Hand-over after Tuesday's visit. The customer is a specialist maker of machine-tending equipment who sells through dealers. They need a six-axis robot arm with a double gripper: it takes the finished part out of a lathe and puts the blank in on the same trip. It works indoors behind a guard, two shifts a day, in dry dust (IP40).

What they ask:
- 1,200 arms a year.
- 7 kg on the flange, tool included. Each gripper takes a 1 kg part at 2 g, held where it is 4 to 14 mm thick, or round from 10 to 14 mm.
- At least 800 mm from shoulder axis to wrist centre. The base swings 150° each way; base, shoulder and elbow reach 250°/s. It returns to a point within 0.05 mm.
- The two parts sit at least 380 mm apart, and the tool passes a 560 mm door.
- The tool swaps ends every cycle with air and signals connected. It comes off between batches.
- If power or air fails, neither arm nor part may drop.
- Under 55 kg with tool and mount.
- Tool face to ISO 9409-1-31.5-4-M5. Dealers' pedestals have four M10 threads on a 160 mm square; benches are drilled for M8 screws from below on a 210 mm square. A replacement arm must go back in the same place.
- 230 V, 2 kW, air at 0.5 MPa. The control cabinet stands apart.
- Dealers repair with hand tools. A failed brake, encoder or winding in the three main joints must not mean taking the joint apart.

Cost aim: €9,000 ex works without the cabinet, and no more than €150,000 of tooling in total. The maker is a machining and assembly firm that buys its raw parts in. It has four fitters for this line and only a small bench press.

## Design

**What the lathe cell asks of each joint**

1. **Reach and load case.** A 470 mm upper arm and a forearm 420 mm long, set 40 mm off the elbow axis, give 470 + √(420² + 40²) = 892 mm to the wrist centre. The worst static case is the arm stretched level with 7 kg centred 80 mm in front of the flange, 1.06 m from the shoulder. With estimated masses for upper arm, elbow, forearm and wrist, J2 carries (5.8×0.24 + 7.3×0.50 + 4.2×0.76 + 2.5×0.90 + 7×1.06) × 9.81 = 176 N m.

2. **Reducers without backlash.** A planetary gearhead with 3 arcmin of play moves the wrist 0.7 mm at 800 mm, against the 0.05 mm asked. All six axes therefore use strain wave units with crossed roller bearings. J1 and J2 share one size, J4 and J5 another.

| Axis | Static need, N m | Continuous drive torque, N m | Speed, °/s | Motor, rpm |
|---|---|---|---|---|
| J1 | none | 143 | 375 | 5,000 |
| J2 | 176 | 239 | 300 | 5,000 |
| J3 | 65 | 95 | 375 | 5,000 |
| J4, J5 | 12 | 23 | 410 | 6,830 and 6,900 |
| J6 | 2.1 | 9 | 660 | 5,500 |

   Drive torque is motor torque × ratio × 0.75. At J4 and J5 seal drag sets it, and at J6 the reducer's limit does. J6's need is one 1 kg part 218 mm off its axis. J1 only accelerates: 395 N m peak on about 14.5 kg m² reaches 250°/s in 0.16 s, the drive's own inertia left out. At J2, 160:1 would ease the motor, but 250°/s would then take 6,670 rpm and the encoder stops at 6,000. J2 stays at 100:1.

**Where the motors go**

3. **A one-sided upper arm.** A fork round shoulder and elbow would need a second bearing in line at each joint, and its second cheek would close the windows through which motors are serviced. The arm stands on the left and the J2 and J3 motors go in from the right. The price is twist: about 21 kg hangs 105 mm beside the arm's middle, or 22 N m. The arm is therefore a closed box, with side walls growing from 5 to 10 mm at the J2 hub.

4. **Hollow frameless motors at J2 and J3 only.** The harness has to cross these axes through their centres. A belted servo on J1's 110 mm centres would stand outside the 160 mm shoulder barrel. At a modest 10 kPa of air-gap shear, the J2 motor gives 10,000 × π/2 × 0.0605² × 0.055 = 3.16 N m, about its 3.18 N m rating.

5. **Packaged servos elsewhere, for cost.** J1's 750 W motor stands in a box behind the column, J4's in the elbow and J5's in the forearm. Each drives a 1:1 belt, which leaves J1's and J4's centres free for cables. J6 is driven directly in the wrist. J4, J5 and J6 meet in one point.

6. **Holding and stopping.** Every motor has a brake that closes without current. J2's 5 N m holds 500 N m at the joint, and J3's 2.5 N m holds 200. J1 to J3 also have steel stop teeth with rubber pads, about 1° beyond the travel.

**Getting the lines through the joints**

7. **Inside as far as the wrist.** Seven lines rise through J1 in an acetal tube of 25 mm bore that shields them from the spinning input shaft. Six cross J3 in a 19 mm bore, and two go on through J4 in 14 mm. They twist on the joint axes and are clamped between them.

8. **Outside to the tool.** The J6 reducer has no through hole. Two air tubes and a signal lead leave the elbow and hang in a loop to a rotary feed-through on the tool changer. Two pins in the wrist nose hold its outer ring still, so swapping ends winds nothing up.

**Two parts, one door**

9. **A straight beam with a gripper at each end.** A compact V-shaped holder would be lighter but would bring the parts too close together. The grippers sit 436 mm apart, and the tool is 498 mm long over their guides.

10. **Grippers closed by springs, opened by air.** Two fingers at 40 N and a friction of 0.5 hold 40 N; a 1 kg part swung at 2 g asks 20 N, and up to 29 N with its own weight. The pads stand 2 mm apart closed and 16 mm open.

11. **A foot for both mounts.** The foot bolts straight to the 160 mm pattern. For benches, a 20 mm plate carries those threads on top and M8 threads below on 210 mm. A round pin and a diamond pin, 172 mm apart, locate the foot on the plate.

**Making**

- *Seven castings* (base, turret, upper arm, elbow, forearm, wrist body, tool beam): A356, sand cast. Dies for seven large parts would break the tooling limit, and milling from solid wastes most of the block. The process asks for walls of about 5 mm, 1.5° of draft and 2 mm of stock on machined faces.
- *Seven covers:* moulded ABS. Both forearm covers come from one mould, so six moulds serve. Foam gaskets are die-cut.
- *Turned parts:* motor housings, hub, adapter, bracket and nose in 6061; rotor shafts and tool flange in C45; guide tubes in acetal.
- *Plates and brackets:* laser-cut, so they need no dies.
- *Stop segments:* laser-cut wear steel, then milled and reamed.
- *Fingers:* one extruded 6063 profile, sawn.
- *Bought:* reducers, motors, brakes, encoders, belts, pulleys, valves, changer, grippers, connectors.

**Assembly and service**

1. Bond pins and felt seals into the castings and screw on the stop blocks. Most pins are bonded, which spares the small press.
2. Screw the J1 reducer to the turret, lower both onto the base and screw from below. Lower the J1 motor through the top window and fit its belt.
3. Fit the J2 and J3 reducers to the upper arm and offer it to the turret. Guide the J2 stator housing over the rotor with a screw puller, then add brake and encoder.
4. Build forearm and wrist on the bench. Press the tool's dowel into the loose flange, so the J6 bearing takes no pressing force.
5. Join forearm to elbow, add the J4 motor, hang the elbow on J3 and fit its motor in the same way.
6. Draw in the harness, fit valves and plates, set the zeros with gauges, plug the gauge hole in the forearm's cheek, then fit gaskets and covers.
7. Fit changer, beam and grippers.

Four of the spline's sixteen screws hold each J2 and J3 housing, so it comes off while the other twelve keep the joint together.

**Check against the brief**

- 7 kg payload: met on continuous torque at every axis. J2 has 239 against 176 N m. The frameless motors' ratings and the bearings' tilting loads are still to be held against suppliers' sheets.
- 1 kg part at 2 g: met on dry parts, 40 against 29 N; missed on oily ones, which slip below a friction of 29.4 / (2 × 40) = 0.37. A test has to find their friction, and the grippers need stronger springs, sized by that test, and cylinders wide enough to open them at 0.5 MPa. The controller holds the swings to 2 g, as J6 at full speed alone would give 11.5² × 0.218 = 29 m/s².
- Part thickness 4 to 14 mm, round 10 to 14 mm: met; the pads open from 2 to 16 mm.
- Reach: met, 892 mm. Base swing: met, ±170°. Speed: met by each axis alone, as the slowest main one does 300°/s; missed by base and shoulder with a part on the stretched arm, 1.17 m out, where the limit of 2 g leaves √(19.6 / 1.17) = 4.09 rad/s, or about 235°/s. They reach 250°/s with the part within 19.6 / 4.36² = 1.03 m. The buyer has yet to say whether that is enough; if not, the grip must bear more than 2 g. All three at once are to be tested under the power cap.
- Return within 0.05 mm, and life at two shifts a day: to be tested.
- Parts 380 mm apart: met, 436 mm. Door: met by the tool, 498 mm. The outer lines reach about 250 mm from the forearm's axis and must be kept clear of the door, on a path still to be worked out.
- End swap with lines connected: met, J6 turns ±360°. The slack in the outer loop at the ends of J4 and J5 is to be tested.
- Tool removable: met by the changer.
- Power or air failure: met at rest by the brakes of J2 and J3, 500 and 200 against 176 and 65 N m, and by the gripper springs above a friction of 9.8 / (2 × 40) = 0.12. J4's and J5's brakes need 12 / 100 = 0.12 N m and J6's 0.04, to be confirmed by the motors' supplier. In full swing it is to be tested, as the brakes' jolt may exceed 2 g at the part. With rotor, shaft and wave generator at about 0.00105 × 100² = 10.5 kg m², J2's brake alone can give 500 / (14.5 + 10.5) × 1.17 = 23 m/s², and the other brakes add to it. A buffer in the cabinet therefore feeds drives and brakes until the arm has been slowed, and the stop circuit cuts both only after a safety-rated delay. Buffer and delay last 1 s: with J1 to J3 at full speed the part moves at √((5.24 × 1.17 + 6.54 × 0.70)² + (6.54 × 1.17)²) = 13.2 m/s, and at 2 g it stops in 13.2 / 19.6 = 0.7 s.
- Under 55 kg: met on estimate. The budget is 36 + 3 + 3.4 = 42.4 kg; with about 20 kg for base and turret, the link masses used above bring it nearer 46 kg.
- Tool face, pedestal and bench patterns: met, with four M5 threads on a 31.5 mm circle, foot holes on 160 mm and M8 threads on 210 mm. Position after an exchange: to be tested on the plate and on pinned pedestals; missed on bare ones, where the foot can shift 1 mm round its bolts and the points must be taught again. Each dealer therefore needs a jig, not drawn yet, that bolts to the M10 threads and guides drill and reamer, and the plate's two pins for every pedestal. Pins to h8 in H7 holes leave the foot at most 0.018 + 0.012 = 0.03 mm of play. Between two fittings that can turn the arm by 0.06 / 172, which is 0.3 mm at the stretched wrist. Another base's pin holes, each within a 0.03 mm zone, can double that, and the new arm's own lengths and zeros add to it. A way to correct the points on a fixed gauge has to be worked out, and the test must show what error is left.
- IP40: to be tested. J5's zero is set with a 4 mm gauge pin, through the forearm's cheek into the wrist's side, and both holes open into the 2 mm gap between them. All are wider than the 1 mm that IP40 allows, so the wrist's hole ends inside its 11 mm wall, and a rubber plug closes the cheek's once the zeros are set.
- 230 V and a separate cabinet: met. Air at 0.5 MPa: met; the valves take 0.7 MPa, and a 16 mm cylinder gives 201 × 0.5 = 100 N against today's 40 N spring. 2 kW: to be tested, because the motors' ratings add up to 2.65 kW and the limit holds only if they don't all work fully at once. The controller caps their combined draw, which may cost speed.
- Service of the main joints: met for brakes and encoders and for J1's winding, with the arm propped; at J2 and J3 the harness must first be drawn back. Windings at J2 and J3: missed, as the magnets pull the housing sideways on its way off. They can trap fingers, then and on its way back, so dealers and fitters need a screw puller that guides the housing both off the rotor and on. The bearing leaves the shaft after 36 mm, while rotor and stator overlap for 58. How the puller centres on the shaft's end, round the guide tube, and how it grips the housing through the window, has to be worked out. The bonded rotors are a workshop job.
- 1,200 a year: to be tested; four fitters at about 1,600 hours each have 5.3 hours for an arm.
- Cost and tooling: not costed; suppliers' prices have to be set against €9,000 and €150,000 before release. Packaged servos, shared reducer sizes, sand patterns and the shared cover mould serve them.
- Known weakness: the stops won't absorb a full-speed crash of the stretched arm, ½ × 14.5 × 6.5² ≈ 310 J, to which the drive's inertia adds. The controller's safety-rated limits brake first. This stays open: their braking distance has to be worked out, and if it runs into the teeth, the pads must give way to dampers.

**Slipping parts, pulling magnets, bare pedestals**

The model that follows has neither the grippers' stronger springs and wider cylinders nor the housing puller, nor the pedestal jig. All three hold up its release.

design.py (build123d, millimetres) builds the pieces and their assembly, and ends with product, the parts list, where each made piece names the folder of its shop programs. Its other words: bodies: what moves as one, the first standing still; joins: how the copies of a body hold; joints: a tree, each at 0 in the pose drawn; couples: gears, screws, belts and cables; cables: drawn only; order: each copy with the way it comes from, and how far; show: about six seconds of the product at work; stands: false if it is held, hung or bolted down; mounted: what a wall, door or bench holds; yearly: how many are made in a year; spec: the ratings, loads, sizes and flows of such a product; drives: what moves each axis; tools: tool points with their payload; tolerances: datums, sizes and fits that matter, by piece. Part 1 of 5:

FILE: design.py
"""Six-axis industrial arm for 7 kg, with a tool changer and a double gripper.

Each link is drawn in its own frame: x forward, y to the robot's left, z up, as the arm stands at its zero marks.
An outline is a list of circles (x, y, radius) with straight tangents between them; a negative radius is a waist.
"""

import functools
import math
from typing import NamedTuple

from build123d import *


# ---------------------------------------------------------------- axes
SHOULDER_HEIGHT = 300
UPPER_ARM = 470
ELBOW_OFFSET = 40
FOREARM = 420
FLANGE = 90
POSE = {"J1": -16, "J2": 37, "J3": -3, "J4": 92, "J5": 90, "J6": 24}
TRAVEL = {"J1": (-170, 170), "J2": (-100, 135), "J3": (-223, 62), "J4": (-190, 190), "J5": (-120, 120), "J6": (-360, 360)}

# ---------------------------------------------------------------- shop sizes
WALL = 5  # cast walls
DRAFT = 0.025  # 1.5 degrees
STOCK = 2  # machining stock on the castings
PLAY = 0.04  # a pilot is so much under its bore
BEARING_GRIP = 0.02  # N7 seats of the outer rings
BOND = 0.02  # a bonded pin's hole is reamed so much over
LEAD_IN = 0.5
FLOAT = 0.5  # between a support bearing's inner ring and its shoulder
FINE = {9: 0.75}  # the fine thread of the air outlets and the user socket
PITCH = {3: 0.5, 4: 0.7, 5: 0.8, 6: 1.0, 8: 1.25, 10: 1.5} | FINE  # metric threads
CLEAR = {3: 3.4, 4: 4.5, 5: 5.5, 6: 6.6}  # ISO 273 medium clearance holes
HEAD = {3: 5.5, 4: 7, 5: 8.5, 6: 10, 10: 16}  # ISO 4762 heads
KEY = {3: 2.5, 4: 3, 5: 4, 6: 5, 10: 8}  # ISO 4762 sockets
WASHER = {4: (4.3, 9, 0.8), 5: (5.3, 10, 1), 10: (10.5, 20, 2)}  # ISO 7089
CENTRE = [(0, 0)]


def polar(radius, angle):
    return radius * math.cos(math.radians(angle)), radius * math.sin(math.radians(angle))


def circle_of(pcd, count, start=0):
    return [polar(pcd / 2, start + 360 * k / count) for k in range(count)]


def oblong(x0, x1, y0, y1, r):
    return [(x1 - r, y0 + r, r), (x1 - r, y1 - r, r), (x0 + r, y1 - r, r), (x0 + r, y0 + r, r)]


def square(half, r):
    return oblong(-half, half, -half, half, r)


def inset(outline, by):
    return [(x, y, r - by) for x, y, r in outline]


def about(centre, points):
    return [(centre[0] + x, centre[1] + y) for x, y in points]


def corners(x, y):
    return [(x, y), (-x, y), (-x, -y), (x, -y)]


def seen_from(at, other, points):
    """Points of another plane, in this plane's x and y."""
    return [tuple(at.to_local_coords(other.from_local_coords((*p, 0))))[:2] for p in points]


# ---------------------------------------------------------------- drives
class Reducer(NamedTuple):
    """A hollow strain wave unit with its crossed roller bearing. z = 0 is the circular spline's face; the flexspline's flange ends at z = length."""

    size: int
    flange_d: float
    flange_t: float
    flange_pcd: float
    body_d: float
    length: float
    spline_pcd: float
    screw: int
    pilot_d: float
    shaft_d: float
    hollow_d: float
    shaft_out: float
    wall: float  # of the link that carries the circular spline
    floor: float  # of the link that carries the flange
    seal_d: float
    recess_d: float
    tube_d: float
    dowel: int

    @property
    def skirt(self):  # the flange's link reaches down to the tops of the screw heads
        return self.length - self.flange_t - self.screw

    @property
    def rim(self):
        return self.skirt - JOINT_GAP

    @property
    def flange_holes(self):
        return circle_of(self.flange_pcd, FLANGE_SCREWS, 180 / FLANGE_SCREWS)

    @property
    def spline_holes(self):
        return circle_of(self.spline_pcd, SPLINE_SCREWS, 180 / SPLINE_SCREWS)

    @property
    def dowel_r(self):
        return self.flange_pcd / 2 - 1

    @property
    def dowel_hole(self):
        return [(self.dowel_r, 0)]

    @property
    def spline_pin(self):  # as thick as the screws
        return [(self.spline_pcd / 2, 0)]

    @property
    def tube_flange_d(self):
        return self.shaft_d + 5


FLANGE_SCREWS, SPLINE_SCREWS, REDUCER_PILOT = 12, 16, 5
JOINT_GAP, SEAL_SEAT, FELT = 1.5, 2, 4  # a square felt ring keeps dust out of the gap; it is squeezed by an eighth
SPLINE_PIN = 12  # length of the pin that clocks a circular spline; half of it stands in the link
SIZE_32 = Reducer(32, 142, 13, 132, 115, 44, 100, 5, 85, 45, 36, 30, 10, 12, 148, 143, 28, 8)
SIZE_25 = Reducer(25, 110, 11, 102, 90, 36, 77, 4, 66, 38, 29, 18, 8, 10, 116, 112, 22, 6)
SIZE_17 = Reducer(17, 80, 9, 74, 64, 30, 54, 3, 45, 25, 19, 36, 8, 9, 112, 104, 17, 3)
RATIO = {"J1": 80, "J2": 100, "J3": 80, "J4": 100, "J5": 100, "J6": 50}
TUBE_WALL, TUBE_FLANGE = 1.5, 3
SHAFT_FLAT, KEY_WAY = 0.5, 225  # keys and cross pins lie opposite the two set screws
MARK, MARK_DEPTH, MARK_WAY = 4, 3, 180  # at zero, a 4 mm gauge key drops into a notch on each side of J1 to J4


class Stop(NamedTuple):
    """Steel segments with one tooth, beside the reducer and drawn about its axis. The dog is pinned and screwed under the reducer's flange, the blocks to the floor of the recess."""

    unit: Reducer
    height: float
    tooth: float
    screw_length: int  # in the floor
    dog_screw_length: int
    dog_pin_length: int

    @property
    def pin_length(self):  # right through the floor
        return self.unit.wall + STOCK + STOP_PIN_DEPTH

    @property
    def radius(self):
        return (self.unit.flange_d + self.unit.body_d) / 4

    @property
    def width(self):
        return (self.unit.flange_d - self.unit.body_d) / 2 - 2 * STOP_SIDE

    @property
    def shoulder(self):  # the other's tooth passes over it
        return self.unit.length - self.unit.flange_t - self.height - STOP_GAP

    @property
    def ear(self):
        return self.shoulder - self.unit.screw

    @property
    def flank(self):  # degrees from the middle of the tooth
        return math.degrees(self.tooth / 2 / self.radius)

    @property
    def dog(self):
        return Segment(self, 180 / FLANGE_SCREWS, self.flank, [self.unit.flange_holes[0], self.unit.flange_holes[-1]], self.unit.dowel_hole)

    def block(self, half, pin_pitch, spread=0):
        return Segment(self, half, self.flank + spread, [polar(self.radius, a) for a in (half, -half)], [polar(self.radius, a) for a in (-pin_pitch, 0, pin_pitch)])


class Segment(NamedTuple):
    """A dog or a block. Its screws lie `half` degrees from its middle, and the flanks of its tooth `flank` degrees."""

    stop: Stop
    half: float
    flank: float
    holes: list
    pins: list


# The controller's safety-rated limits brake an axis before its stop. The teeth stay elastic under the drives' peak torque: 6.7 kN and 360 MPa at J2, 3.6 kN and 330 MPa at J3.
# In a crash they bend, at 2.1 and 1 kN m, and are replaced. The castings outlast them: a block's three pins then bear on the floor with 115 MPa, and its far screw holds 7 kN.
STOP_GAP, STOP_SIDE, STOP_PIN_DEPTH, STOP_MARGIN = 1, 0.5, 6, 1  # the pad touches so many degrees beyond the travel
STOP_PIN_PLAY = 0.03  # a dog or block slips over its pins
LARGE_STOP, SMALL_STOP = Stop(SIZE_32, 20, 7, 16, 30, 30), Stop(SIZE_25, 15, 5, 14, 25, 26)
STOP = {"J1": LARGE_STOP, "J2": LARGE_STOP, "J3": SMALL_STOP}
STOP_PAD = {"J1": 3, "J2": 8, "J3": 3}  # hard rubber on both flanks of the dog


def stop_reach(joint):
    """So many degrees beyond an end of the travel stands the middle of the tooth that catches the padded dog."""
    stop = STOP[joint]
    return 2 * stop.flank + math.degrees(STOP_PAD[joint] / (stop.radius - stop.width / 2)) + STOP_MARGIN


# J2 has a block at each end. One block serves both ends of J1, and one with a wide tooth both ends of J3.
LARGE_BLOCK, SMALL_BLOCK = LARGE_STOP.block(36, 18), SMALL_STOP.block(50, 27, 180 - (TRAVEL["J3"][1] - TRAVEL["J3"][0]) / 2 - stop_reach("J3"))
STOP_BLOCK = {"J1": LARGE_BLOCK, "J2": LARGE_BLOCK, "J3": SMALL_BLOCK}
STOPS_AT = {"J1": [180], "J2": [TRAVEL["J2"][0] - stop_reach("J2"), TRAVEL["J2"][1] + stop_reach("J2")], "J3": [180 - sum(TRAVEL["J3"]) / 2]}


class Servo(NamedTuple):
    """An AC servo motor with brake and absolute encoder. z = 0 is its flange face, and the shaft points up."""

    size: float
    pilot_d: float
    pcd: float
    screw: int
    flange_t: float
    shaft_d: float
    shaft_out: float
    stator: float
    brake: float
    encoder: float
    socket_at: float

    @property
    def holes(self):
        return circle_of(self.pcd, 4, 45)

    @property
    def socket(self):  # where the cable plugs in
        return self.size / 2 + SERVO_SOCKET, 0, -self.socket_at


SERVO_SOCKET, SERVO_PILOT = 7, 2.5
SERVO_750 = Servo(80, 70, 90, 6, 8, 19, 35, 66, 32, 24, 60)
SERVO_100 = Servo(40, 30, 46, 4, 5, 8, 25, 46, 27, 19, 40)
SERVO_150 = SERVO_100._replace(stator=58)


class BuiltIn(NamedTuple):
    """A frameless motor with hollow rotor, brake and encoder. z = 0 is the inner face of the link's wall, and z runs away from the reducer."""

    reducer: Reducer
    stator_d: float
    rotor_d: float
    rotor_bore: float
    housing_d: float
    spigot_d: float
    flange_d: float
    bearing: tuple
    brake_d: float
    tie_holes: tuple = ()

    @property
    def brake_pilot_d(self):  # the bore of the bearing's shoulder, which centres the brake
        return self.bearing[1] - 3

    @property
    def brake_holes(self):
        return circle_of(self.brake_d - 8, 3, 30)

    @property
    def housing_holes(self):  # four of the spline's screws are longer and hold the housing, so that a motor comes off a joint that stays on
        return self.reducer.spline_holes[2::4]

    @property
    def sunk_holes(self):
        return [p for p in self.reducer.spline_holes if p not in self.housing_holes]

    @property
    def earth_hole(self):
        return [polar(self.reducer.spline_pcd / 2, EARTH_WAY)]

    @property
    def socket_r(self):
        return self.brake_d / 2 + 1 + SOCKET[0] / 2

    @property
    def socket_screw_r(self):
        return self.brake_d / 2 - 4


TIE_REACH, SHOULDER_RUN = 21, 52  # from a tie's screw to its bundle; from the J2 axis down to the harness
SHOULDER_MOTOR = BuiltIn(SIZE_32, 85, 60, 50, 90, 90, 112, (35, 47, 7), 84, ((SHOULDER_RUN - TIE_REACH, 0),))  # bearing 6807
ELBOW_MOTOR = BuiltIn(SIZE_25, 60, 42, 33, 68, SIZE_25.pilot_d, 88, (30, 42, 7), 68)  # bearing 6806
HOUSING_SPIGOT, HOUSING_FLANGE, HOUSING_END = 2.5, 8, 84
COLLAR, COLLAR_SCREW, CROSS_PIN = (-2, 9), 3.5, (5, 10)
SHAFT_WALL = 1.5  # of the rotor shaft round the end of the reducer's, under the stator's end turns
ABUTMENT = 2.5  # the rotor shaft's rear shoulder faces the bearing's inner ring only
END_GAP = 1  # under the end of the reducer's shaft, so that the cross pin alone sets the rotor shaft's place
STATOR, ROTOR, BEARING_AT, SHAFT_END = (11, 72), (14, 69), 74, 110
BRAKE_DISC, BRAKE_END, BRAKE_THREAD, BRAKE_SPIGOT = (92, 95), 102, 7, 2
FLAT_WAY = 180  # of the flat that drives the brake's hub and the encoder's ring
LEAD_HOLE, LEAD_AT, LEAD_WAY = 7, 12, -67.5  # the winding's leads leave at the stator's end, beside the collar
EARTH_WAY = LEAD_WAY - 360 / SPLINE_SCREWS  # the earth terminal lies one screw further on
SOCKET, SOCKET_SPAN, SOCKET_EAR = (10, 16), (86, 114), 1.5
ENCODER_RING, ENCODER_RING_D, RING_SCREW = (105, 110.5), 50, 6
HEAD_SPAN, HEAD_D, HEAD_BORE, HEAD_EAR = (100, 104.5), 52, 40, 2  # a recess in the brake's back centres the encoder's read head, within 0.04 of the bearing's axis
ENCODER_HOLES = circle_of(60, 3, 90)
SUPPORT_WAY, SUPPORT_PCD, SUPPORT_POST, SUPPORT_BORE = 60, 60, 10, 32  # a steel bar on two posts bridges the encoder, and carries the free end of the guide tube
SUPPORT_HOLES, SUPPORT_POSTS = circle_of(SUPPORT_PCD, 2), circle_of(SUPPORT_PCD, 2, SUPPORT_WAY)
SUPPORT_BAR = [(*SUPPORT_HOLES[0], 6), (0, 16, 10.5), (*SUPPORT_HOLES[1], 6), (0, -16, 10.5)]
TUBE_END, TIE_SPACER = 118, 3  # at J3 the bar also carries a tie, which holds all six lines before they part


class Belt(NamedTuple):
    """A 1:1 toothed belt stage; the pulleys' teeth begin at `lift` above the motor's flange."""

    teeth: int
    width: float
    centres: float
    lift: float

    @property
    def outside_d(self):
        return round(self.teeth * BELT_PITCH / math.pi - 2 * PITCH_LINE, 2)

    @property
    def face(self):
        return self.width + 2


class Pulley(NamedTuple):
    """A catalogue pulley, bored to size. Its teeth begin at z = 0."""

    belt: Belt
    bore_d: float
    flanged: bool
    set_screw: tuple  # size, length, z
    hub: tuple = ()  # diameter, from z, to z
    key: tuple = ()  # width, from z, to z


BELT_PITCH, PITCH_LINE, BELT_BACK, GROOVE_DEPTH, GROOVE_R = 5, 0.57, 1.7, 2.2, 1.6  # HTD 5M
PULLEY_FLANGE, PULLEY_FLANGE_T = 2.5, 1
BASE_BELT, ROLL_BELT, BEND_BELT = Belt(40, 15, 110, 7), Belt(24, 9, 45, 12), Belt(24, 9, 135, 12)
# The motors' pulleys have no flanges, so that a belt slides on from the end.
J1_MOTOR_PULLEY = Pulley(BASE_BELT, SERVO_750.shaft_d, False, (5, 16, 8.5), key=(6, 0.5, 16.5))
J1_INPUT_PULLEY = Pulley(BASE_BELT, SIZE_32.shaft_d, True, (5, 6, 24), (58, 17, 30), (4, 9, 27))
WRIST_MOTOR_PULLEY = Pulley(ROLL_BELT, SERVO_150.shaft_d, False, (3, 6, -3.5), (22, -7, 0))
WRIST_INPUT_PULLEY = Pulley(ROLL_BELT, SIZE_17.shaft_d, True, (3, 4, 5.5))
SLOT_TRAVEL, SMALL_PLATE_T = 2, 4


# ---------------------------------------------------------------- covers
class Cover(NamedTuple):
    """A moulded dome that rises from its rim to a flat crown. A screw is (x, y, the way that its notch opens)."""

    rim: list
    crown: list
    height: float
    fullness: float
    screws: list
    wall: float = 2.5
    slotted: tuple = ()  # the screws whose holes are slots along y

    @property
    def holes(self):
        return [(x, y) for x, y, _ in self.screws]


COVER_SCREW, COVER_EDGE, COVER_SEAT, NOTCH_R = 4, 7, 3, 4.6
GASKET_T, GASKET_GAP, GASKET_WIDTH = 2, 1.35, 4.5  # closed-cell foam, squeezed by a third
COLLAR_D = 7  # each screw draws a collar down on the casting, which sets that squeeze
COVER_SLOT = 6  # length of the slots that take up a long cover's shrinkage and its growth with heat


def round_rim(outline, *places):
    """Screws on the corners of an outline: (which circle, the way from its centre)."""
    return [(outline[k][0] + polar(outline[k][2] - COVER_EDGE, a)[0], outline[k][1] + polar(outline[k][2] - COVER_EDGE, a)[1], a) for k, a in places]


# ---------------------------------------------------------------- base
MOUNT, MOUNT_T, MOUNT_CORNER = 250, 20, 5
BENCH_HOLES = corners(105, 105)  # M8 from below
FOOT, FOOT_T, FOOT_R = 190, 14, 15
FOOT_HOLES, FOOT_HOLE_D, FOOT_SEAT_D = corners(80, 80), 12, 22  # for M10 bolts and their washers
FOOT_DOWELS, FOOT_DOWEL = [(0, 86), (0, -86)], 6
FOOT_ZONE, MOUNT_ZONE = 0.03, 0.07  # position tolerances of the dowels' holes in the foot and in the plate
COLUMN = [(10, 86, 38), (56, 84, 50), (102, 82.5, 64), (150, 81, 76), (200, 80, 79)]  # z, half width, corner radius
J1_SEAT = Plane((0, 0, 173))
LIFTING_Z, LIFTING_R, LIFTING_DEPTH = 167, 82, 14  # two M6 threads on each side, in the J1 deck, take the lifting brackets
LIFTING_WAYS = [side + by for side in (90, 270) for by in (-26, 26)]
BOX_BACK, BOX_HALF, BOX_TOP, BOX_ROOF = -193, 66, 167, 160.5
BOX_RIM = oblong(-191, -86, -65, 65, 14)
BOX_WINDOW = oblong(-181.5, -92.5, -52.5, 52.5, 10)  # the J1 motor passes it with its plate and pulley
BASE_COVER = Cover(BOX_RIM, oblong(-173, -104, -47, 47, 8), 10, 2.6, [(x, s * (65 - COVER_EDGE), 90 * s) for x in (-170, -107) for s in (1, -1)])
BASE_COVER_SEAT = Plane((0, 0, BOX_TOP))
SHELF_TOP, SHELF_T, SHELF_GAP = 129, 8, 41.5  # 7.5 mm are left between pulley and roof for the belt to pass
J1_MOTOR = Plane((-BASE_BELT.centres, 0, SHELF_TOP))
J1_PLATE, J1_PLATE_T = oblong(-39, 39, -51.5, 51.5, 6), 6
J1_PLATE_HOLES = [(x, y) for x in (-8, -26) for y in (45.5, -45.5)]
BOTTOM_PLATE, BOTTOM_DEPTH, SHEET_T = [(0, 0, 76), (-169, 40, 16), (-169, -40, 16)], 5.5, 2
BOTTOM_HOLES = [(x, s * y) for x, y in ((49, 49), (-45, 64), (-176, 47)) for s in (1, -1)]
PANEL = Plane((BOX_BACK, 0, 0), x_dir=(0, -1, 0), z_dir=(-1, 0, 0))
PANEL_PLATE, PANEL_T, PANEL_WINDOW = oblong(-51, 51, 18, 152, 6), 4, oblong(-39, 39, 29, 143, 10)
PANEL_HOLES = [(x, y) for x in (45, -45) for y in (26, 85, 144)]
MAIN_PLUG, MAIN_PLUG_SIZE, MAIN_PLUG_HOLES = (0, 54), (40, 38), corners(26, 13)
USER_PLUG, AIR_INLET, EARTH_STUD = (22, 86), (-2, 86), (-26, 86)
PANEL_THREAD, PANEL_REACH = 12, 12  # M12 x 1
PLUG_Z, CHANNEL, CHANNEL_END = MAIN_PLUG[1], 51.5, -45  # the harness passes the J1 motor here
BUNDLE_D, TIE_T, CLIP_REACH, CLIP_POST = 16.5, 1.5, 16, 40
CLIP = Rot(0, 0, math.degrees(math.atan2(CHANNEL, CHANNEL_END))) * Pos(38, -CLIP_REACH) * Rot(0, 0, -90)
TERMINAL_T, TERMINAL_HEIGHT = 1, 6
BOARD_T, BOARD_HOLE, BOARD_CORNER = 1.6, 3.2, 3
BATTERY_BOARD, BATTERY_AT, BATTERY_HOLES = (74, 42), (0, 119), corners(33, 17)
CELLS_AT, CELL, CELL_HEIGHT = [(0, 9), (0, -9)], (14.5, 50.5), 8.5

# ---------------------------------------------------------------- turret
TURRET_HALF = 77.5
BARREL_R = (74, 80)  # at the cover and at the arm
NECK_R, NECK_TAPER, NECK_BLEND = 80, 9, 26
J2_SEAT_Y = 56
J2_SEAT = Plane((0, J2_SEAT_Y, SHOULDER_HEIGHT), x_dir=(1, 0, 0), z_dir=(0, 1, 0))
J2_MOTOR = Plane((0, J2_SEAT_Y - SIZE_32.wall, SHOULDER_HEIGHT), x_dir=(0, 0, -1), z_dir=(0, -1, 0))
SHOULDER_SEAT = Plane((0, -TURRET_HALF, SHOULDER_HEIGHT), x_dir=(1, 0, 0), z_dir=(0, -1, 0))
SHOULDER_RIM = [(0, 0.5, 73.5), (0, -0.5, 73.5)]
SHOULDER_COVER = Cover(SHOULDER_RIM, [(0, 46, 16), (0, 34, 13)], 35, 2.2, round_rim(SHOULDER_RIM, (0, 35), (0, 145), (1, 225), (1, 315)))
SHOULDER_WINDOW_D = 124
SKIRT_TOP = 205  # the shoulder's side faces end here, so that the skirt stays round over the J1 seal

# ---------------------------------------------------------------- upper arm; its outline is seen from the left, so x runs backward
ARM_INNER, ARM_OUTER = 82, 128
ARM_HEAD = UPPER_ARM + 10
ARM_RIM = [(0, 0, 81), (655, 260, -600), (0, ARM_HEAD, 80), (-655, 260, -600)]
ARM_SEAT = Plane((0, ARM_OUTER, 0), x_dir=(-1, 0, 0), z_dir=(0, 1, 0))
ARM_END_SCREWS = round_rim(ARM_RIM, (0, 225), (0, 315), (2, 45), (2, 135))
ARM_SCREWS = ARM_END_SCREWS + [(s * x, y, 90 - 90 * s) for x, y in ((55, 167), (51, 320)) for s in (1, -1)]
ARM_COVER = Cover(ARM_RIM, [(0, 0, 34), (622, 260, -604), (0, ARM_HEAD, 32), (-622, 260, -604)], 17, 2.4, ARM_SCREWS, 3, tuple(ARM_END_SCREWS))
J3_SEAT_Y = 44
J2_ON_ARM = Plane((0, J2_SEAT_Y, 0), x_dir=(1, 0, 0), z_dir=(0, 1, 0))
J3_ON_ARM = Plane((0, J3_SEAT_Y, UPPER_ARM), x_dir=(1, 0, 0), z_dir=(0, 1, 0))
ARM_LID, ARM_WINDOWS = 4, [[(0, 0, 66), (0, 100, 16)], [(0, UPPER_ARM, 56), (0, ARM_HEAD, 56)]]  # a fourth wall closes the box between the hubs
ARM_ROOT_WALL, ARM_ROOT_FILLET, ARM_HUB_ROUND = 10, 5, 6  # the side walls thicken toward the J2 hub and blend into it
ARM_INSIDE = inset(ARM_RIM[:1], ARM_ROOT_WALL) + inset(ARM_RIM[1:], WALL)
CLAMPS_AT, CLAMP_HOLES = [(42, 117), (432, 100)], [(20, 0), (-20, 0)]  # along the arm, and the seat's distance to the left
ARM_EARTH = Plane((36, J2_SEAT_Y + SIZE_32.length + SIZE_32.floor - STOCK, -10), x_dir=(0, 0, 1), z_dir=(0, 1, 0))
CLAMP_WIDTH, CLAMP_T, CLAMP_HEIGHT, CLAMP_INSIDE, CLAMP_LENGTH = 14, 1.5, 19, 20, 54

# ---------------------------------------------------------------- elbow
ELBOW_SIDE = [(4, -5, 66), (22, 60, 50), (-46, 72, 22), (-28, -27, 40)]
ELBOW_ROWS = [(-59, 3), (-30, 0.2), (0, -1.2), (36, 0), (71, 2)]  # distance to the right, and how far the outline is drawn in there
ELBOW_NOSE = [(40, -66, 50, -22, 106, 28), (75, -67.2, 57, -24, 108.5, 29), (102, -66.5, 62, -23, 107.5, 37), (121, -64, 62.5, -22.5, 104.5, 52), (137, -62, 62, -22, 102, 61)]  # x, y0, y1, z0, z1, corner
ELBOW_RIGHT, ELBOW_BACK = 68, -64
J3_SEAT = Plane((0, J3_SEAT_Y, 0), x_dir=(1, 0, 0), z_dir=(0, 1, 0))
J3_MOTOR = Plane((0, J3_SEAT_Y - SIZE_25.wall, 0), x_dir=(1, 0, 1), z_dir=(0, -1, 0))
J4_SEAT_X = 117
J4_SEAT = Plane((J4_SEAT_X, 0, ELBOW_OFFSET), x_dir=(0, 1, 0), z_dir=(1, 0, 0))
ELBOW_SEAT = Plane((0, -ELBOW_RIGHT, 0), x_dir=(1, 0, 0), z_dir=(0, -1, 0))
ELBOW_RIM = [(4, -5, 64), (22, 60, 48), (-42, 70, 22), (-26, -27, 38)]
ELBOW_COVER = Cover(ELBOW_RIM, [(-8, 18, 24), (4, 66, 22), (-42, 72, 11), (-34, 4, 15)], 66, 3, round_rim(ELBOW_RIM, (0, 320), (1, 50), (2, 140), (3, 225)))
ELBOW_WINDOW = [(0, 0, 47), (28, 28, 26), (-19, 37, 13)]
BACK_SEAT = Plane((ELBOW_BACK, 0, 0), x_dir=(0, -1, 0), z_dir=(-1, 0, 0))
BACK_RIM, BACK_WINDOW = oblong(-47, 65, -34, 81, 14), oblong(-34, 52, -10, 76, 16)
BACK_COVER = Cover(BACK_RIM, oblong(-12, 34, -8, 40, 12), 13, 2.2, [(x, y, a) for x, a in ((65 - COVER_EDGE, 0), (COVER_EDGE - 47, 180)) for y in (-16, 62)])
J4_MOTOR_WAY, J4_SCREW_FACE = 135, 79
BRACKET_SEAT = Plane((J4_SEAT_X - SIZE_17.wall, 0, ELBOW_OFFSET), x_dir=(0, *polar(1, J4_MOTOR_WAY)), z_dir=(-1, 0, 0))  # a ring round the J4 pulley carries the motor, and leads its heat into the bulkhead
BRACKET_BORE, BRACKET_D, BRACKET_LENGTH, BRACKET_FOOT = 61, J4_SCREW_FACE - 0.4, 33, 3  # 11 mm are left between the motor's shaft and the foot for the belt to pass
BELT_GAP, BRACKET_HOLES = oblong(BRACKET_FOOT, BRACKET_LENGTH + 8, -22, 22, 7), [polar(35.5, angle) for angle in range(60, 301, 48)]
BRACKET_THREADS, J4_PLATE_T = [polar(35, angle) for angle in (-80, -50, 71)], 6  # ring and aluminium plate pass 1.3 W/K, and the motor's first mode on them is over 200 Hz
J4_MOTOR = Plane(BRACKET_SEAT.from_local_coords((ROLL_BELT.centres, 0, BRACKET_LENGTH + J4_PLATE_T)), x_dir=(0, 0, -1), z_dir=(1, 0, 0))
J4_BELT_WAY, J4_PLATE_HOLES = J4_MOTOR_WAY - 90, seen_from(J4_MOTOR, BRACKET_SEAT, BRACKET_THREADS)
J4_PLATE = [(-16, 16, 4.6), (-16, -16, 4.6), (16, -16, 4.6), (*J4_PLATE_HOLES[0], 8.5), (*polar(ROLL_BELT.centres, J4_BELT_WAY), -11), (*J4_PLATE_HOLES[2], 8.5)]  # open round the J5 and J6 looms
VALVES_AT, VALVES_SIZE, VALVE_HOLES = (-12, 70), (56, 28, 46), [(-22, 0), (22, 0)]
VALVE_OUTLETS, VALVE_SUPPLY, PORT = [(-1, 5), (-12, 5)], (11, 40), 3  # push-in ports on its lower face, and how far they stand out
VALVE_PLUG, VALVE_THROUGH = (-11, 40), (10, 5)  # the user cable's socket, and the one by which its other nine cores go on
LOBE_R, LOBE_WAY = 53, 45  # where the harness comes back into the elbow
FITTING_SEAT = Plane((46, -16, 106))
FITTINGS_AT, OUTLET_HEIGHT, OUTLET_REACH = [(-9, 0), (9, 0)], 10, 14
OUTLET_THREAD, FITTING_WALL, OUTLET_INSIDE = 9, 7, 11  # bulkhead unions, with a second push-in port inside the elbow
USER_SOCKET_AT, USER_THREAD, USER_PLUG_HEIGHT = (-27, 0), (8, 4, 11), 17  # in line with the outlets; the plug's M8 x 1 thread, from z, to z

# ---------------------------------------------------------------- forearm, drawn about the wrist centre
FORK_INNER, CHEEK_SEAT, FORK_OUTER = 45, 53, 66
FORE_RIM = [(0, 0, 60), (-212, 14, 40), (-212, -14, 40)]
FORE_WAIST = [(0, 0, 63), (-212, 10, 50), (-212, -10, 50)]  # half way between the cheeks
FORE_NECK = (62, 53, 80)  # radius at J4, radius where it has sunk into the body, length
FORK_CROTCH = [(-102, 72), (-66, 20), (-66, -20), (-102, -72)]
J4_ON_FOREARM = Plane((J4_SEAT_X - FOREARM, 0, 0), x_dir=(0, 1, 0), z_dir=(1, 0, 0))
J5_SEAT = Plane((0, CHEEK_SEAT - SIZE_17.length + SIZE_17.flange_t, 0), x_dir=(1, 0, 0), z_dir=(0, 1, 0))
BELT_CHEEK = Plane((0, FORK_OUTER, 0), x_dir=(1, 0, 0), z_dir=(0, 1, 0))
CABLE_CHEEK = Plane((0, -FORK_OUTER, 0), x_dir=(1, 0, 0), z_dir=(0, -1, 0))
FORE_COVER = Cover(FORE_RIM, [(0, 0, 15), (-196, 3, 9), (-196, -3, 9)], 18, 2.2, round_rim(FORE_RIM, (0, 60), (0, 300), (1, 130), (2, 230)) + [(-115, 50, 90), (-115, -50, 270)])
J5_MOTOR = Plane((-BEND_BELT.centres, CHEEK_SEAT, 0), x_dir=(-1, 0, 0), z_dir=(0, 1, 0))
J5_PLATE, J5_PLATE_HOLES, J5_WINDOW = oblong(-22, 22, -36, 36, 5), [(0, 29), (0, -29)], oblong(-26, 33, -23, 23, 5)
J5_SHAFT_OUT = 15
CHEEK_BORE, HUB_FLANGE_D, HUB_FLANGE_T, HUB_BORE, HUB_HOLES = 66, 84, 4, 40, circle_of(76, 4, 45)
HUB_SEAT = Plane((0, -CHEEK_SEAT, 0), x_dir=(1, 0, 0), z_dir=(0, 1, 0))
CABLE_SEAT = CABLE_CHEEK.offset(CHEEK_SEAT - FORK_OUTER)
WRIST_BEARING = (50, 65, 7)  # 6810
J5_ZERO = [(0, 50.5)]  # at zero, a 4 mm gauge pin passes through the cable cheek into the wrist
FOREARM_POST, WRIST_BUNDLE = 60, 10.4  # the tie stands well down the forearm, which leaves its wires 240 mm to twist in
CHEEK_POST, CHEEK_POST_AT, WRIST_CLIP_REACH, WRIST_CABLE = 10, (-44, -30), 10, 5
CHEEK_BOSS = [CHEEK_POST_AT, (-33, -22)]

# ---------------------------------------------------------------- wrist and flange
WRIST_R, WRIST_HALF, WRIST_FRONT = 62, 43, 51
WRIST_SIDE, LOOM_WAY = 9, 180 - 180 / SPLINE_SCREWS  # the wall on the cables' side; the loom's bracket lies over one of the spline's screws, and has a hole for it
LOOM_SEAT = Plane((0, WRIST_SIDE - WRIST_HALF, 0), x_dir=(polar(1, LOOM_WAY)[0], 0, polar(1, LOOM_WAY)[1]), z_dir=(0, 1, 0))
LOOM_FACE_D, LOOM_FACE_AT, LOOM_HOLES, LOOM_SCREW_SEAT = 80, (6, 0), [(39, -4.5), (39, 4.5)], -5.5
LOOM_POST, LOOM_POST_AT = 25, (14.5, 0)  # it reaches out through the support hub, and its clip winds the J6 loom
NOSE_D, NOSE_SCREW_SEAT = 82, 18
J6_SEAT = Plane((WRIST_FRONT, 0, 0), x_dir=(0, -1, 0), z_dir=(1, 0, 0))
CUP_FLANGE_D, CUP_FLANGE_T, CUP_BODY_D, CUP_LENGTH, CUP_OUTPUT_D = 76, 7, 59.5, 28, 52  # size 14 cup unit
CUP_PILOT_D, CUP_CAM_D, CUP_CAM, CUP_HUB_D, CUP_HUB_FLOOR = 36, 34.4, (3, 9), 12, 2  # the cam passes the pilot bore; its hub is screwed down on the end of the motor's shaft
CUP_HOLES, CUP_OUTPUT_HOLES, ADAPTER_HOLES = circle_of(70, 6, 30), circle_of(30, 12, 15), circle_of(51, 4, 22.5)
CUP_PIN, CUP_OUTPUT_PIN = [(34, 0)], [polar(23, -15)]  # the first runs on through the nose, where a gauge from the ISO pin hole finds the zero of J6
ADAPTER_D, ADAPTER_T, ADAPTER_SPIGOT, O_RING, O_RING_GROOVE = 58, 7, 2.5, (38, 1.5), (2, 1.15)
J6_SHAFT_END, END_SCREW = SERVO_100.shaft_out - ADAPTER_T, 8
J6_MOTOR = J6_SEAT.offset(-ADAPTER_T)
LIP_SEAL = (CUP_OUTPUT_D, 60, 4)
ISO_SPIGOT, ISO_RECESS, ISO_HOLES, ISO_PIN = 40, 20, circle_of(31.5, 4, 45), [(0, 15.75)]  # ISO 9409-1-31.5-4-M5
ISO_SPIGOT_LENGTH, FLANGE_T = 6.5, FLANGE - WRIST_FRONT - CUP_LENGTH  # nothing stands beside the spigot
FLANGE_PLATE_T, NOSE_END = FLANGE_T - ISO_SPIGOT_LENGTH, FLANGE - WRIST_FRONT - ISO_SPIGOT_LENGTH
FLANGE_HOLES, FLANGE_SCREW_SEAT = [CUP_OUTPUT_HOLES[k] for k in (0, 5, 6, 8, 9, 11)], 6  # sunk in the face, in pairs between the ISO threads

# ---------------------------------------------------------------- tool, drawn on the flange's face
MASTER, TOOL_PLATE, CHANGER_SPIGOT = (78, 16), (92, 12), 20  # diameter, height
SWIVEL = J6_SEAT.offset(FLANGE - WRIST_FRONT)  # the changer's outer ring stands still with the wrist, so that J6 winds up no tube
SWIVEL_BORE, TORQUE_PIN, TORQUE_PINS_AT, TORQUE_PIN_DEPTH = 56, (4, 20), circle_of(68, 2, 60), 8  # two pins in the nose take the drag of the ring's seals, and let it float on the master
CHANGER_PORTS, CHANGER_SOCKET = (0, -14), 14  # where air and signals go in; they look along the J5 axis
SPIGOT_PORTS, SPIGOT_LEADS = [(0, 7), (0, -7)], [(-6.5, 2), (-6.5, -2)]  # where they come out in the beam
BEAM_BACK = MASTER[1] + TOOL_PLATE[1]
BEAM_DEPTH, BEAM_END_DEPTH, BEAM_WALL, BEAM_HOLES = 44, 30, 4.5, circle_of(46, 4)
GRIPPER_AT = 218
BEAM_PIN, GRIPPER_PINS = [(0, 34)], [(0, 22), (0, -22)]
BEAM_RIM = [(0, -GRIPPER_AT, 17), (20, -40, 23), (20, 40, 23), (0, GRIPPER_AT, 17), (-20, 40, 23), (-20, -40, 23)]
BEAM_CROWN = [(0, -150, 5), (15, -24, 17), (15, 24, 17), (0, 150, 5), (-15, 24, 17), (-15, -24, 17)]
BEAM_END = [(0, -14, 20), (0, 6, 22)]
GRIPPER, GRIPPER_GUIDE, GRIPPER_HOLES = (30, 52, 34), (18, 62, 8), [(0, 14), (0, -14)]
GRIPPER_PORT, GRIPPER_SOCKET, GRIPPER_PORT_LENGTH = 12, 23, 7  # heights of the air port and of the switches' socket
JAW, JAW_STROKE, FINGER_HOLES = (22, 20, 6), 7, [(-6, 9), (6, 9)]
FINGER_WIDTH = 28
FINGER_FACE, FINGER_FOOT, FINGER_HOOK, FINGER_TIP = 2, 6, 35, 52
GRIP_AT, VEE = (FINGER_HOOK + FINGER_TIP) / 2, 2.5
FINGER = [(3, 0), (22, 0), (22, 44), (20, 49), (15, FINGER_TIP), (FINGER_FACE, FINGER_TIP), (FINGER_FACE, GRIP_AT + VEE), (FINGER_FACE + VEE, GRIP_AT), (FINGER_FACE, GRIP_AT - VEE),
          (FINGER_FACE, FINGER_HOOK), (11, FINGER_HOOK), (15, 31), (15, FINGER_FOOT), (3, FINGER_FOOT)]  # from the gripper's axis, from the jaw
FINGER_PAD, FINGER_PADS_AT = (26, 5, 1), (GRIP_AT - 6, GRIP_AT + 6)  # rubber on both sides of the groove

# ---------------------------------------------------------------- the links' frames
BASE = Pos(0, 0, MOUNT_T) * Rot(0, 0, -90)
TURRET = BASE * Rot(0, 0, POSE["J1"])
ARM = TURRET * Pos(0, 0, SHOULDER_HEIGHT) * Rot(0, POSE["J2"], 0)
ELBOW = ARM * Pos(0, 0, UPPER_ARM) * Rot(0, POSE["J3"], 0)
FORE = ELBOW * Pos(FOREARM, 0, ELBOW_OFFSET) * Rot(POSE["J4"], 0, 0)
WRIST = FORE * Rot(0, POSE["J5"], 0)
TOOL = WRIST * Pos(FLANGE, 0, 0) * Rot(POSE["J6"], 0, 0) * Plane.YZ.location


def stop_points(joint, points):
    return [tuple((Rot(0, 0, angle) * Pos(p)).position)[:2] for angle in STOPS_AT[joint] for p in points]


# ================================================================ sketches and solids
def tangents(outline):
    """Start, middle and end of each arc of an outline."""
    ways = [math.degrees(math.atan2(y1 - y0, x1 - x0) - math.acos((r0 - r1) / math.hypot(x1 - x0, y1 - y0))) for (x0, y0, r0), (x1, y1, r1) in zip(outline, outline[1:] + outline[:1])]
    sweeps = [(ways[k] - ways[k - 1]) % 360 - (360 if r < 0 else 0) for k, (_, _, r) in enumerate(outline)]
    return [[Vector(x, y) + Vector(polar(r, ways[k - 1] + sweeps[k] * t)) for t in (0, 0.5, 1)] for k, (x, y, r) in enumerate(outline)]


def wire_of(outline):
    arcs = tangents(outline)
    return Wire([edge for arc, following in zip(arcs, arcs[1:] + arcs[:1]) for edge in (Edge.make_three_point_arc(*arc), Edge.make_line(arc[2], following[0]))])


def lofted(at, rows, ruled=False):
    """A smooth solid through (height, outline) rows."""
    return Solid.make_loft([at.offset(z) * wire_of(outline) for z, outline in rows], ruled)


def prism(at, outline, z0, z1):
    return Solid.extrude(at.offset(z0) * Face(wire_of(outline)), at.z_dir * (z1 - z0))


def spot(at, xy, z, way=1):
    return Plane(at.from_local_coords((*xy, z)), x_dir=at.x_dir, z_dir=at.z_dir * math.copysign(1, way))


def radial(z, angle=0):
    """A plane on the z axis that looks outward."""
    return Plane((0, 0, z), x_dir=(0, 0, 1), z_dir=(*polar(1, angle), 0))


def drum(at, d, z0, z1, xy=(0, 0), end_d=None):
    """A cylinder, or a cone if it ends on another diameter."""
    foot = spot(at, xy, z0, z1 - z0)
    return Solid.make_cylinder(d / 2, abs(z1 - z0), foot) if end_d is None else Solid.make_cone(d / 2, end_d / 2, abs(z1 - z0), foot)


def block(x0, x1, y0, y1, z0, z1, at=Plane.XY):
    return Solid.make_box(x1 - x0, y1 - y0, abs(z1 - z0), spot(at, (x0, y0), min(z0, z1)))


def dome(rim, crown, height, fullness, wall=0, below=0):
    """A dome from z = 0 up; with a wall, the room inside it. It can start `below` the rim, to be cut off there."""
    rows = []
    for angle in (0, 12, 26, 42, 58, 73, 86):
        rise = math.sin(math.radians(angle))
        spread = (1 - rise**fullness) ** (1 / fullness) * (1 - 0.1 * rise)
        outline = [tuple(t + (b - t) * spread for b, t in zip(low, top)) for low, top in zip(inset(rim, wall), crown)]
        rows.append(((height - wall + below) * rise / math.sin(math.radians(86)) - below, outline))
    return lofted(Plane.XY, rows)


def section_of(points):
    """A closed (radius, z) section, to be revolved about z."""
    return Face(Wire.make_polygon([(r, 0, z) for r, z in points]))


def ring(bore_d, outside_d, z0, z1):
    return section_of([(bore_d / 2, z0), (outside_d / 2, z0), (outside_d / 2, z1), (bore_d / 2, z1)])


def chamfered(points, size=0.4):
    """A turned section, drawn anticlockwise, with its outside corners broken."""
    out = []
    for before, here, after in zip(points[-1:] + points, points, points[1:] + points[:1]):
        a, b = (Vector(here) - Vector(before)).normalized(), (Vector(after) - Vector(here)).normalized()
        out += [tuple(p)[:2] for p in (Vector(here) - a * size, Vector(here) + b * size)] if a.cross(b).Z > 0.99 else [here]
    return out


# ================================================================ machined features; each is cut from z0 to z1, and is noted for the shop's programs
class Feature(NamedTuple):
    kind: str
    name: str
    at: Plane
    size: object
    z0: float
    z1: float
    points: list


FEATURES = []


def machine(feature, solids):
    FEATURES.append(feature)
    add(solids, mode=Mode.SUBTRACT, clean=False)


def face_off(name, at, area, z0, z1):
    machine(Feature("face", name, at, area, z0, z1, CENTRE), [block(*area, z0, z1, at)])


def pocket(name, at, outline, z0, z1):
    machine(Feature("pocket", name, at, outline, z0, z1, CENTRE), [prism(at, outline, z0, z1)])


def ledge(name, at, x0, x1, edge, z0, z1):
    """A step whose wall stands on the plane's x axis, and whose floor runs out at y = edge."""
    machine(Feature("ledge", name, at, (x0, x1, edge), z0, z1, CENTRE), [block(x0, x1, *sorted((0, edge)), z0, z1, at)])


def spigot(name, at, d, clear_d, z0, z1):
    machine(Feature("spigot", name, at, (d, clear_d), z0, z1, CENTRE), [drum(at, clear_d, z0, z1) - drum(at, d, z0, z1)])


def bore(name, at, d, z0, z1, points=CENTRE, kind="bore"):
    machine(Feature(kind, name, at, d, z0, z1, points), [drum(at, d, z0, z1, p) for p in points])


def lead_in(name, at, d, z0, z1):
    way = math.copysign(LEAD_IN, z1 - z0)
    machine(Feature("lead-in", name, at, d, z0, z0 + way, CENTRE), [drum(at, d + 4 * LEAD_IN, z0 - way, z0 + 2 * way, end_d=d - 2 * LEAD_IN)])


def drilled(at, d, z0, z1, xy):
    """A drilled hole with its 140 degree point."""
    depth = abs(z1 - z0)
    return Solid.revolve(spot(at, xy, z0, z1 - z0) * section_of([(0, 0), (d / 2, 0), (d / 2, depth), (0, depth + d / 2 * math.tan(math.radians(20)))]), 360, Axis(at.from_local_coords((*xy, z0)), at.z_dir))


def tap(name, at, size, z0, z1, points):
    deeper = z1 + math.copysign(2 * PITCH[size], z1 - z0)
    machine(Feature("tap", name, at, size, z0, z1, points), [drum(at, size, z0, z1, p) + drilled(at, round(size - PITCH[size], 1), z0, deeper, p) for p in points])


def ream(name, at, d, z0, z1, points):
    deeper = z1 + math.copysign(1, z1 - z0)
    machine(Feature("ream", name, at, d, z0, z1, points), [drum(at, d, z0, z1, p) + drilled(at, round(d - 0.2, 1), z0, deeper, p) for p in points])


def zero_mark(joint, unit, at, z0, z1):
    """A notch in the edge of a link, cut in one set-up with the reducer's seat."""
    ends = [polar(unit.seal_d / 2 + FELT + out, MARK_WAY) for out in (0.5, 6)]
    machine(Feature("notch", f"{joint} zero mark", at, MARK, z0, z1, ends), [prism(at, [(*end, MARK / 2) for end in ends], z0, z1)])


def holes(d, z0, z1, points, at=Plane.XY):
    add([drum(at, d, z0, z1, p) for p in points], mode=Mode.SUBTRACT)

def spline_seat(joint, unit, at, clear_d, spot_d, ledge_d=None, register_d=None):
    """The recess, wall and seal seat of the link that carries a reducer's circular spline. A register behind the pilot centres a motor that is wider than the pilot."""
    seal_floor, through = unit.rim - SEAL_SEAT, -unit.wall - STOCK - 1
    bore(f"{joint} rim", at, clear_d, unit.rim + 4, unit.rim)
    spigot(f"{joint} seal seat", at, unit.seal_d, ledge_d or clear_d, unit.rim, seal_floor)
    zero_mark(joint, unit, at, seal_floor, seal_floor - MARK_DEPTH)
    bore(f"{joint} recess", at, unit.recess_d, unit.rim, 0)
    if register_d:
        bore(f"{joint} pilot, roughed", at, unit.pilot_d - 0.4, 0, through)
        bore(f"{joint} motor register", at, register_d, -unit.wall, HOUSING_SPIGOT + 0.5 - unit.wall, kind="seat")
        bore(f"{joint} pilot, in line with the register", at, unit.pilot_d, -unit.wall, 1, kind="seat")
    else:
        bore(f"{joint} pilot", at, unit.pilot_d, 0, through, kind="seat")
    lead_in(f"{joint} pilot lead-in", at, unit.pilot_d, 0, -1)
    bore(f"{joint} screw face", at, spot_d, through, -unit.wall, kind="back face")
    bore(f"{joint} screw holes", at, CLEAR[unit.screw], 0, through, unit.spline_holes)
    ream(f"{joint} spline pin hole", at, unit.screw + BOND, 0, -unit.wall - 0.5, unit.spline_pin)
    if joint in STOP:
        ream(f"{joint} stop pin holes", at, unit.dowel + BOND, 0, through, stop_points(joint, STOP_BLOCK[joint].pins))
        tap(f"{joint} stop threads", at, unit.screw, 0, through - 1, stop_points(joint, STOP_BLOCK[joint].holes))


def flange_seat(joint, unit, at):
    """The pilot, threads and cable way of the link that carries a reducer's flange."""
    bore(f"{joint} flange pilot", at, unit.flange_d, unit.skirt, unit.length, kind="seat")
    lead_in(f"{joint} flange lead-in", at, unit.flange_d, unit.skirt, unit.length)
    zero_mark(joint, unit, at, unit.skirt, unit.skirt + MARK_DEPTH)
    bore(f"{joint} tube seat", at, unit.tube_flange_d + 0.2, unit.length, unit.length + TUBE_FLANGE + 0.1)
    bore(f"{joint} cable way", at, unit.tube_d + 6, unit.length, unit.length + unit.floor + 2)
    tap(f"{joint} flange threads", at, unit.screw, unit.length, unit.length + unit.floor + 2, unit.flange_holes)
    ream(f"{joint} dowel hole", at, unit.dowel + BOND * (joint in STOP), unit.length, unit.length + unit.floor + 1, unit.dowel_hole)


def cover_threads(name, at, cover):
    tap(name, at, COVER_SCREW, 0, -10.5, cover.holes)


# ================================================================ castings
def column(wall=0):
    rows = [(z, inset(square(half, r), wall)) for z, half, r in COLUMN]
    flutes = [drum(Plane.XY, FOOT_SEAT_D + 4 + 2 * wall, 0, 130, p, FOOT_SEAT_D + 10 + 2 * wall) for p in FOOT_HOLES]
    return lofted(Plane.XY, rows) - flutes


@functools.cache
def base_skin():
    with BuildPart() as skin:
        add(column())
        add(lofted(Plane.XY, [(-STOCK, square(FOOT / 2, FOOT_R)), (FOOT_T + 1.6, square(FOOT / 2 - 0.5, FOOT_R))]))
        add(lofted(Plane.XY, [(-STOCK, oblong(BOX_BACK - 5, -20, -BOX_HALF - 3.5, BOX_HALF + 3.5, 14)), (BOX_TOP - 2, oblong(BOX_BACK - 1.6, -20, -BOX_HALF - 0.4, BOX_HALF + 0.4, 14))]))
        add(lofted(Plane.XY, [(BOX_TOP - 3, inset(BOX_RIM, -0.3)), (BOX_TOP + STOCK, inset(BOX_RIM, -0.1))]))
    return skin.part


@functools.cache
def base_room():
    deck = J1_SEAT.origin.Z - SIZE_32.wall - STOCK
    with BuildPart() as room:
        add(column(WALL) & block(-100, 100, -100, 100, FOOT_T, deck))
        add(lofted(Plane.XY, [(z, oblong(BOX_BACK + 8, -30, -half, half, 10)) for z, half in ((FOOT_T, BOX_HALF - 2), (BOX_ROOF - 14, BOX_HALF - 4.5), (BOX_ROOF, BOX_HALF - 12))], True))
        add([block(-34, 0, *sorted((s * SHELF_GAP, s * 70)), -SHELF_T, STOCK, J1_MOTOR) for s in (1, -1)], mode=Mode.SUBTRACT)
        add(prism(Plane.XY, inset(BOTTOM_PLATE, 12), -STOCK - 1, FOOT_T + 1))
        add(prism(Plane.XY, BOX_WINDOW, BOX_ROOF - 1, BOX_TOP + STOCK + 1))
    return room.part


def make_base():
    with BuildPart() as base:
        add(base_skin())
        add(base_room(), mode=Mode.SUBTRACT)
        face_off("mounting face", Plane.XY, (BOX_BACK - 6, FOOT / 2 + 1, -FOOT / 2 - 1, FOOT / 2 + 1), -STOCK - 1, 0)
        pocket("bottom plate rebate", Plane.XY, inset(BOTTOM_PLATE, -0.5), 0, BOTTOM_DEPTH)
        tap("bottom plate threads", Plane.XY, 4, BOTTOM_DEPTH, FOOT_T + 1.5, BOTTOM_HOLES)
        bore("bolt holes", Plane.XY, FOOT_HOLE_D, 0, FOOT_T + 2, FOOT_HOLES)
        ream("dowel holes", Plane.XY, FOOT_DOWEL, 0, 8, FOOT_DOWELS)
        bore("bolt seats", Plane.XY, FOOT_SEAT_D, FOOT_T + 2, FOOT_T, FOOT_HOLES)
        spline_seat("J1", SIZE_32, J1_SEAT, 166, 114)
        pocket("cover face", BASE_COVER_SEAT, oblong(-203, -83, -75, 75, 10), STOCK + 1, 0)
        cover_threads("cover threads", BASE_COVER_SEAT, BASE_COVER)
        pocket("motor shelf", J1_MOTOR, oblong(-45, 11, -52.5, 52.5, 10), STOCK + 1, 0)
        tap("motor plate threads", J1_MOTOR, 5, 0, -SHELF_T - 1.6, J1_PLATE_HOLES)
        face_off("panel face", PANEL, (-BOX_HALF - 4, BOX_HALF + 4, -1, BOX_TOP + 1), 6, 0)
        pocket("panel window", PANEL, PANEL_WINDOW, 0, -9)
        tap("panel threads", PANEL, 4, 0, -9.5, PANEL_HOLES)
        for angle in LIFTING_WAYS:
            tap("lifting thread", radial(LIFTING_Z, angle), 6, LIFTING_R, LIFTING_R - LIFTING_DEPTH, CENTRE)
    return base.part


def barrel(wall, y0, y1):
    radius = lambda y: BARREL_R[0] + (BARREL_R[1] - BARREL_R[0]) * (y + TURRET_HALF) / (2 * TURRET_HALF) - wall
    return drum(spot(J2_SEAT, (0, 0), -J2_SEAT_Y).rotated((0, -90, 0)), 2 * radius(y0), y0, y1, end_d=2 * radius(y1))


def neck(wall, z0):
    radius = lambda z: NECK_R - (z - J1_SEAT.origin.Z - SIZE_32.skirt) * NECK_TAPER / 100 - wall
    return drum(Plane.XY.rotated((0, 0, 90)), 2 * radius(z0), z0, SHOULDER_HEIGHT, end_d=2 * radius(SHOULDER_HEIGHT))


@functools.cache
def turret_skin():
    with BuildPart() as skin:
        add(barrel(0, -130, 130))
        add(neck(0, 150))
        fillet(skin.edges().filter_by(GeomType.BSPLINE), NECK_BLEND)
        add(block(-100, 100, -TURRET_HALF - 4, TURRET_HALF + 6.5, J1_SEAT.origin.Z + SIZE_32.skirt - 3.5, 400), mode=Mode.INTERSECT)
    return skin.part


@functools.cache
def turret_room():
    end_wall = J2_SEAT_Y - SIZE_32.wall - STOCK
    with BuildPart() as room:
        add(barrel(WALL, -100, 100))
        add(neck(WALL + 0.5, J1_SEAT.origin.Z + SIZE_32.length + SIZE_32.floor))
        add(block(-100, 100, 9 - TURRET_HALF, end_wall, J1_SEAT.origin.Z + SIZE_32.length + SIZE_32.floor, 400), mode=Mode.INTERSECT)
        add(block(-100, 100, end_wall - 4, end_wall + 1, SIZE_32.length, SIZE_32.length + SIZE_32.floor + 6, J1_SEAT), mode=Mode.SUBTRACT)  # a ledge over two of the J1 threads
        add(drum(SHOULDER_SEAT, SHOULDER_WINDOW_D, -10, 5))
    return room.part


def make_turret():
    with BuildPart() as turret:
        add(turret_skin())
        add(turret_room(), mode=Mode.SUBTRACT)
        face_off("skirt face", J1_SEAT, (-85, 85, -85, 85), SIZE_32.skirt - 4, SIZE_32.skirt)
        flange_seat("J1", SIZE_32, J1_SEAT)
        face_off("cover face", SHOULDER_SEAT, (-95, 95, SKIRT_TOP - SHOULDER_HEIGHT, 80), 4.5, 0)
        cover_threads("cover threads", SHOULDER_SEAT, SHOULDER_COVER)
        spline_seat("J2", SIZE_32, J2_SEAT, 224, SHOULDER_MOTOR.flange_d + 2, 2 * (SHOULDER_HEIGHT - SKIRT_TOP), SHOULDER_MOTOR.spigot_d)
    return turret.part


@functools.cache
def arm_skin():
    depth = ARM_OUTER - ARM_INNER
    with BuildPart() as skin:
        add(lofted(ARM_SEAT, [(0.5 - depth + WALL + 1, inset(ARM_RIM, 1)), (STOCK, ARM_RIM)]))
        add(lofted(ARM_SEAT, [(0.5 - depth, inset(ARM_RIM, 5)), (0.5 - depth + WALL + 1, inset(ARM_RIM, 1))]))
        add(drum(J2_ON_ARM, 159.2, SIZE_32.skirt - STOCK, SIZE_32.skirt + 9, end_d=159.8))
        add(drum(J3_ON_ARM, 129, SIZE_25.skirt - STOCK, ARM_INNER + 1 - J3_SEAT_Y, end_d=140))
    return skin.part


@functools.cache
def arm_room():
    floor = ARM_INNER + 0.5 + WALL - ARM_OUTER
    with BuildPart() as hub:
        add(drum(J2_ON_ARM, 158, SIZE_32.skirt, SIZE_32.length + SIZE_32.floor, end_d=155))
        fillet(hub.edges().sort_by(Axis.Y)[-1], ARM_HUB_ROUND)
    with BuildPart() as room:
        add(lofted(ARM_SEAT, [(floor, inset(ARM_INSIDE, 2)), (-ARM_LID, ARM_INSIDE)]))
        add(hub.part, mode=Mode.SUBTRACT)
        fillet(room.edges(Select.NEW).filter_by_position(Axis.Y, ARM_OUTER + floor + 1, ARM_OUTER), ARM_ROOT_FILLET)
        add(drum(J3_ON_ARM, 126, SIZE_25.skirt, SIZE_25.length + SIZE_25.floor, end_d=124), mode=Mode.SUBTRACT)
        add([drum(ARM_SEAT, 16, floor - 1, STOCK + 2, p, 13) for p in ARM_COVER.holes], mode=Mode.SUBTRACT)
        add([lofted(ARM_SEAT, [(y, [(x, z, r) for x, _ in CLAMP_HOLES]) for y, r in ((floor - 1, 5.5), (seat + STOCK - ARM_OUTER, 4.5))]) for z, seat in CLAMPS_AT], mode=Mode.SUBTRACT)
        add([lofted(ARM_SEAT, [(-ARM_LID - 0.5, window), (STOCK + 1, inset(window, 0.3))]) for window in ARM_WINDOWS])
    return room.part


def make_upper_arm():
    with BuildPart() as arm:
        add(arm_skin())
        add(arm_room(), mode=Mode.SUBTRACT)
        face_off("cover face", ARM_SEAT, (-83, 83, -83, ARM_HEAD + 82), STOCK + 1, 0)
        cover_threads("cover threads", ARM_SEAT, ARM_COVER)
        for z, seat in CLAMPS_AT:
            pocket("clamp seat", ARM_SEAT, [(x, z, 11) for x, _ in CLAMP_HOLES], seat + STOCK + 1 - ARM_OUTER, seat - ARM_OUTER)
            tap("clamp threads", ARM_SEAT, 4, seat - ARM_OUTER, seat - ARM_OUTER - 9, about((0, z), CLAMP_HOLES))
        pocket("earth seat", ARM_EARTH, [(0, 0, 10), (8, 0, 10)], 3, 0)
        tap("earth thread", ARM_EARTH, 4, 0, -SIZE_32.floor - 2, CENTRE)
        for joint, unit, at in (("J2", SIZE_32, J2_ON_ARM), ("J3", SIZE_25, J3_ON_ARM)):
            bore(f"{joint} hub face", at, unit.flange_d + 24, unit.skirt - STOCK - 1, unit.skirt)
            flange_seat(joint, unit, at)
    return arm.part


def elbow_nose(wall=0):
    def crowned(y0, y1, z0, z1, r):  # top and bottom fall away from the parting
        a, b, c, d = oblong(y0, y1, z0, z1, r)
        rise = DRAFT * max(y1 - r, -y0 - r)
        return [a, b, (0, b[1] + rise, r), c, d, (0, d[1] - rise, r)]

    return lofted(Plane.YZ, [(x, inset(crowned(*size), wall)) for x, *size in ELBOW_NOSE])
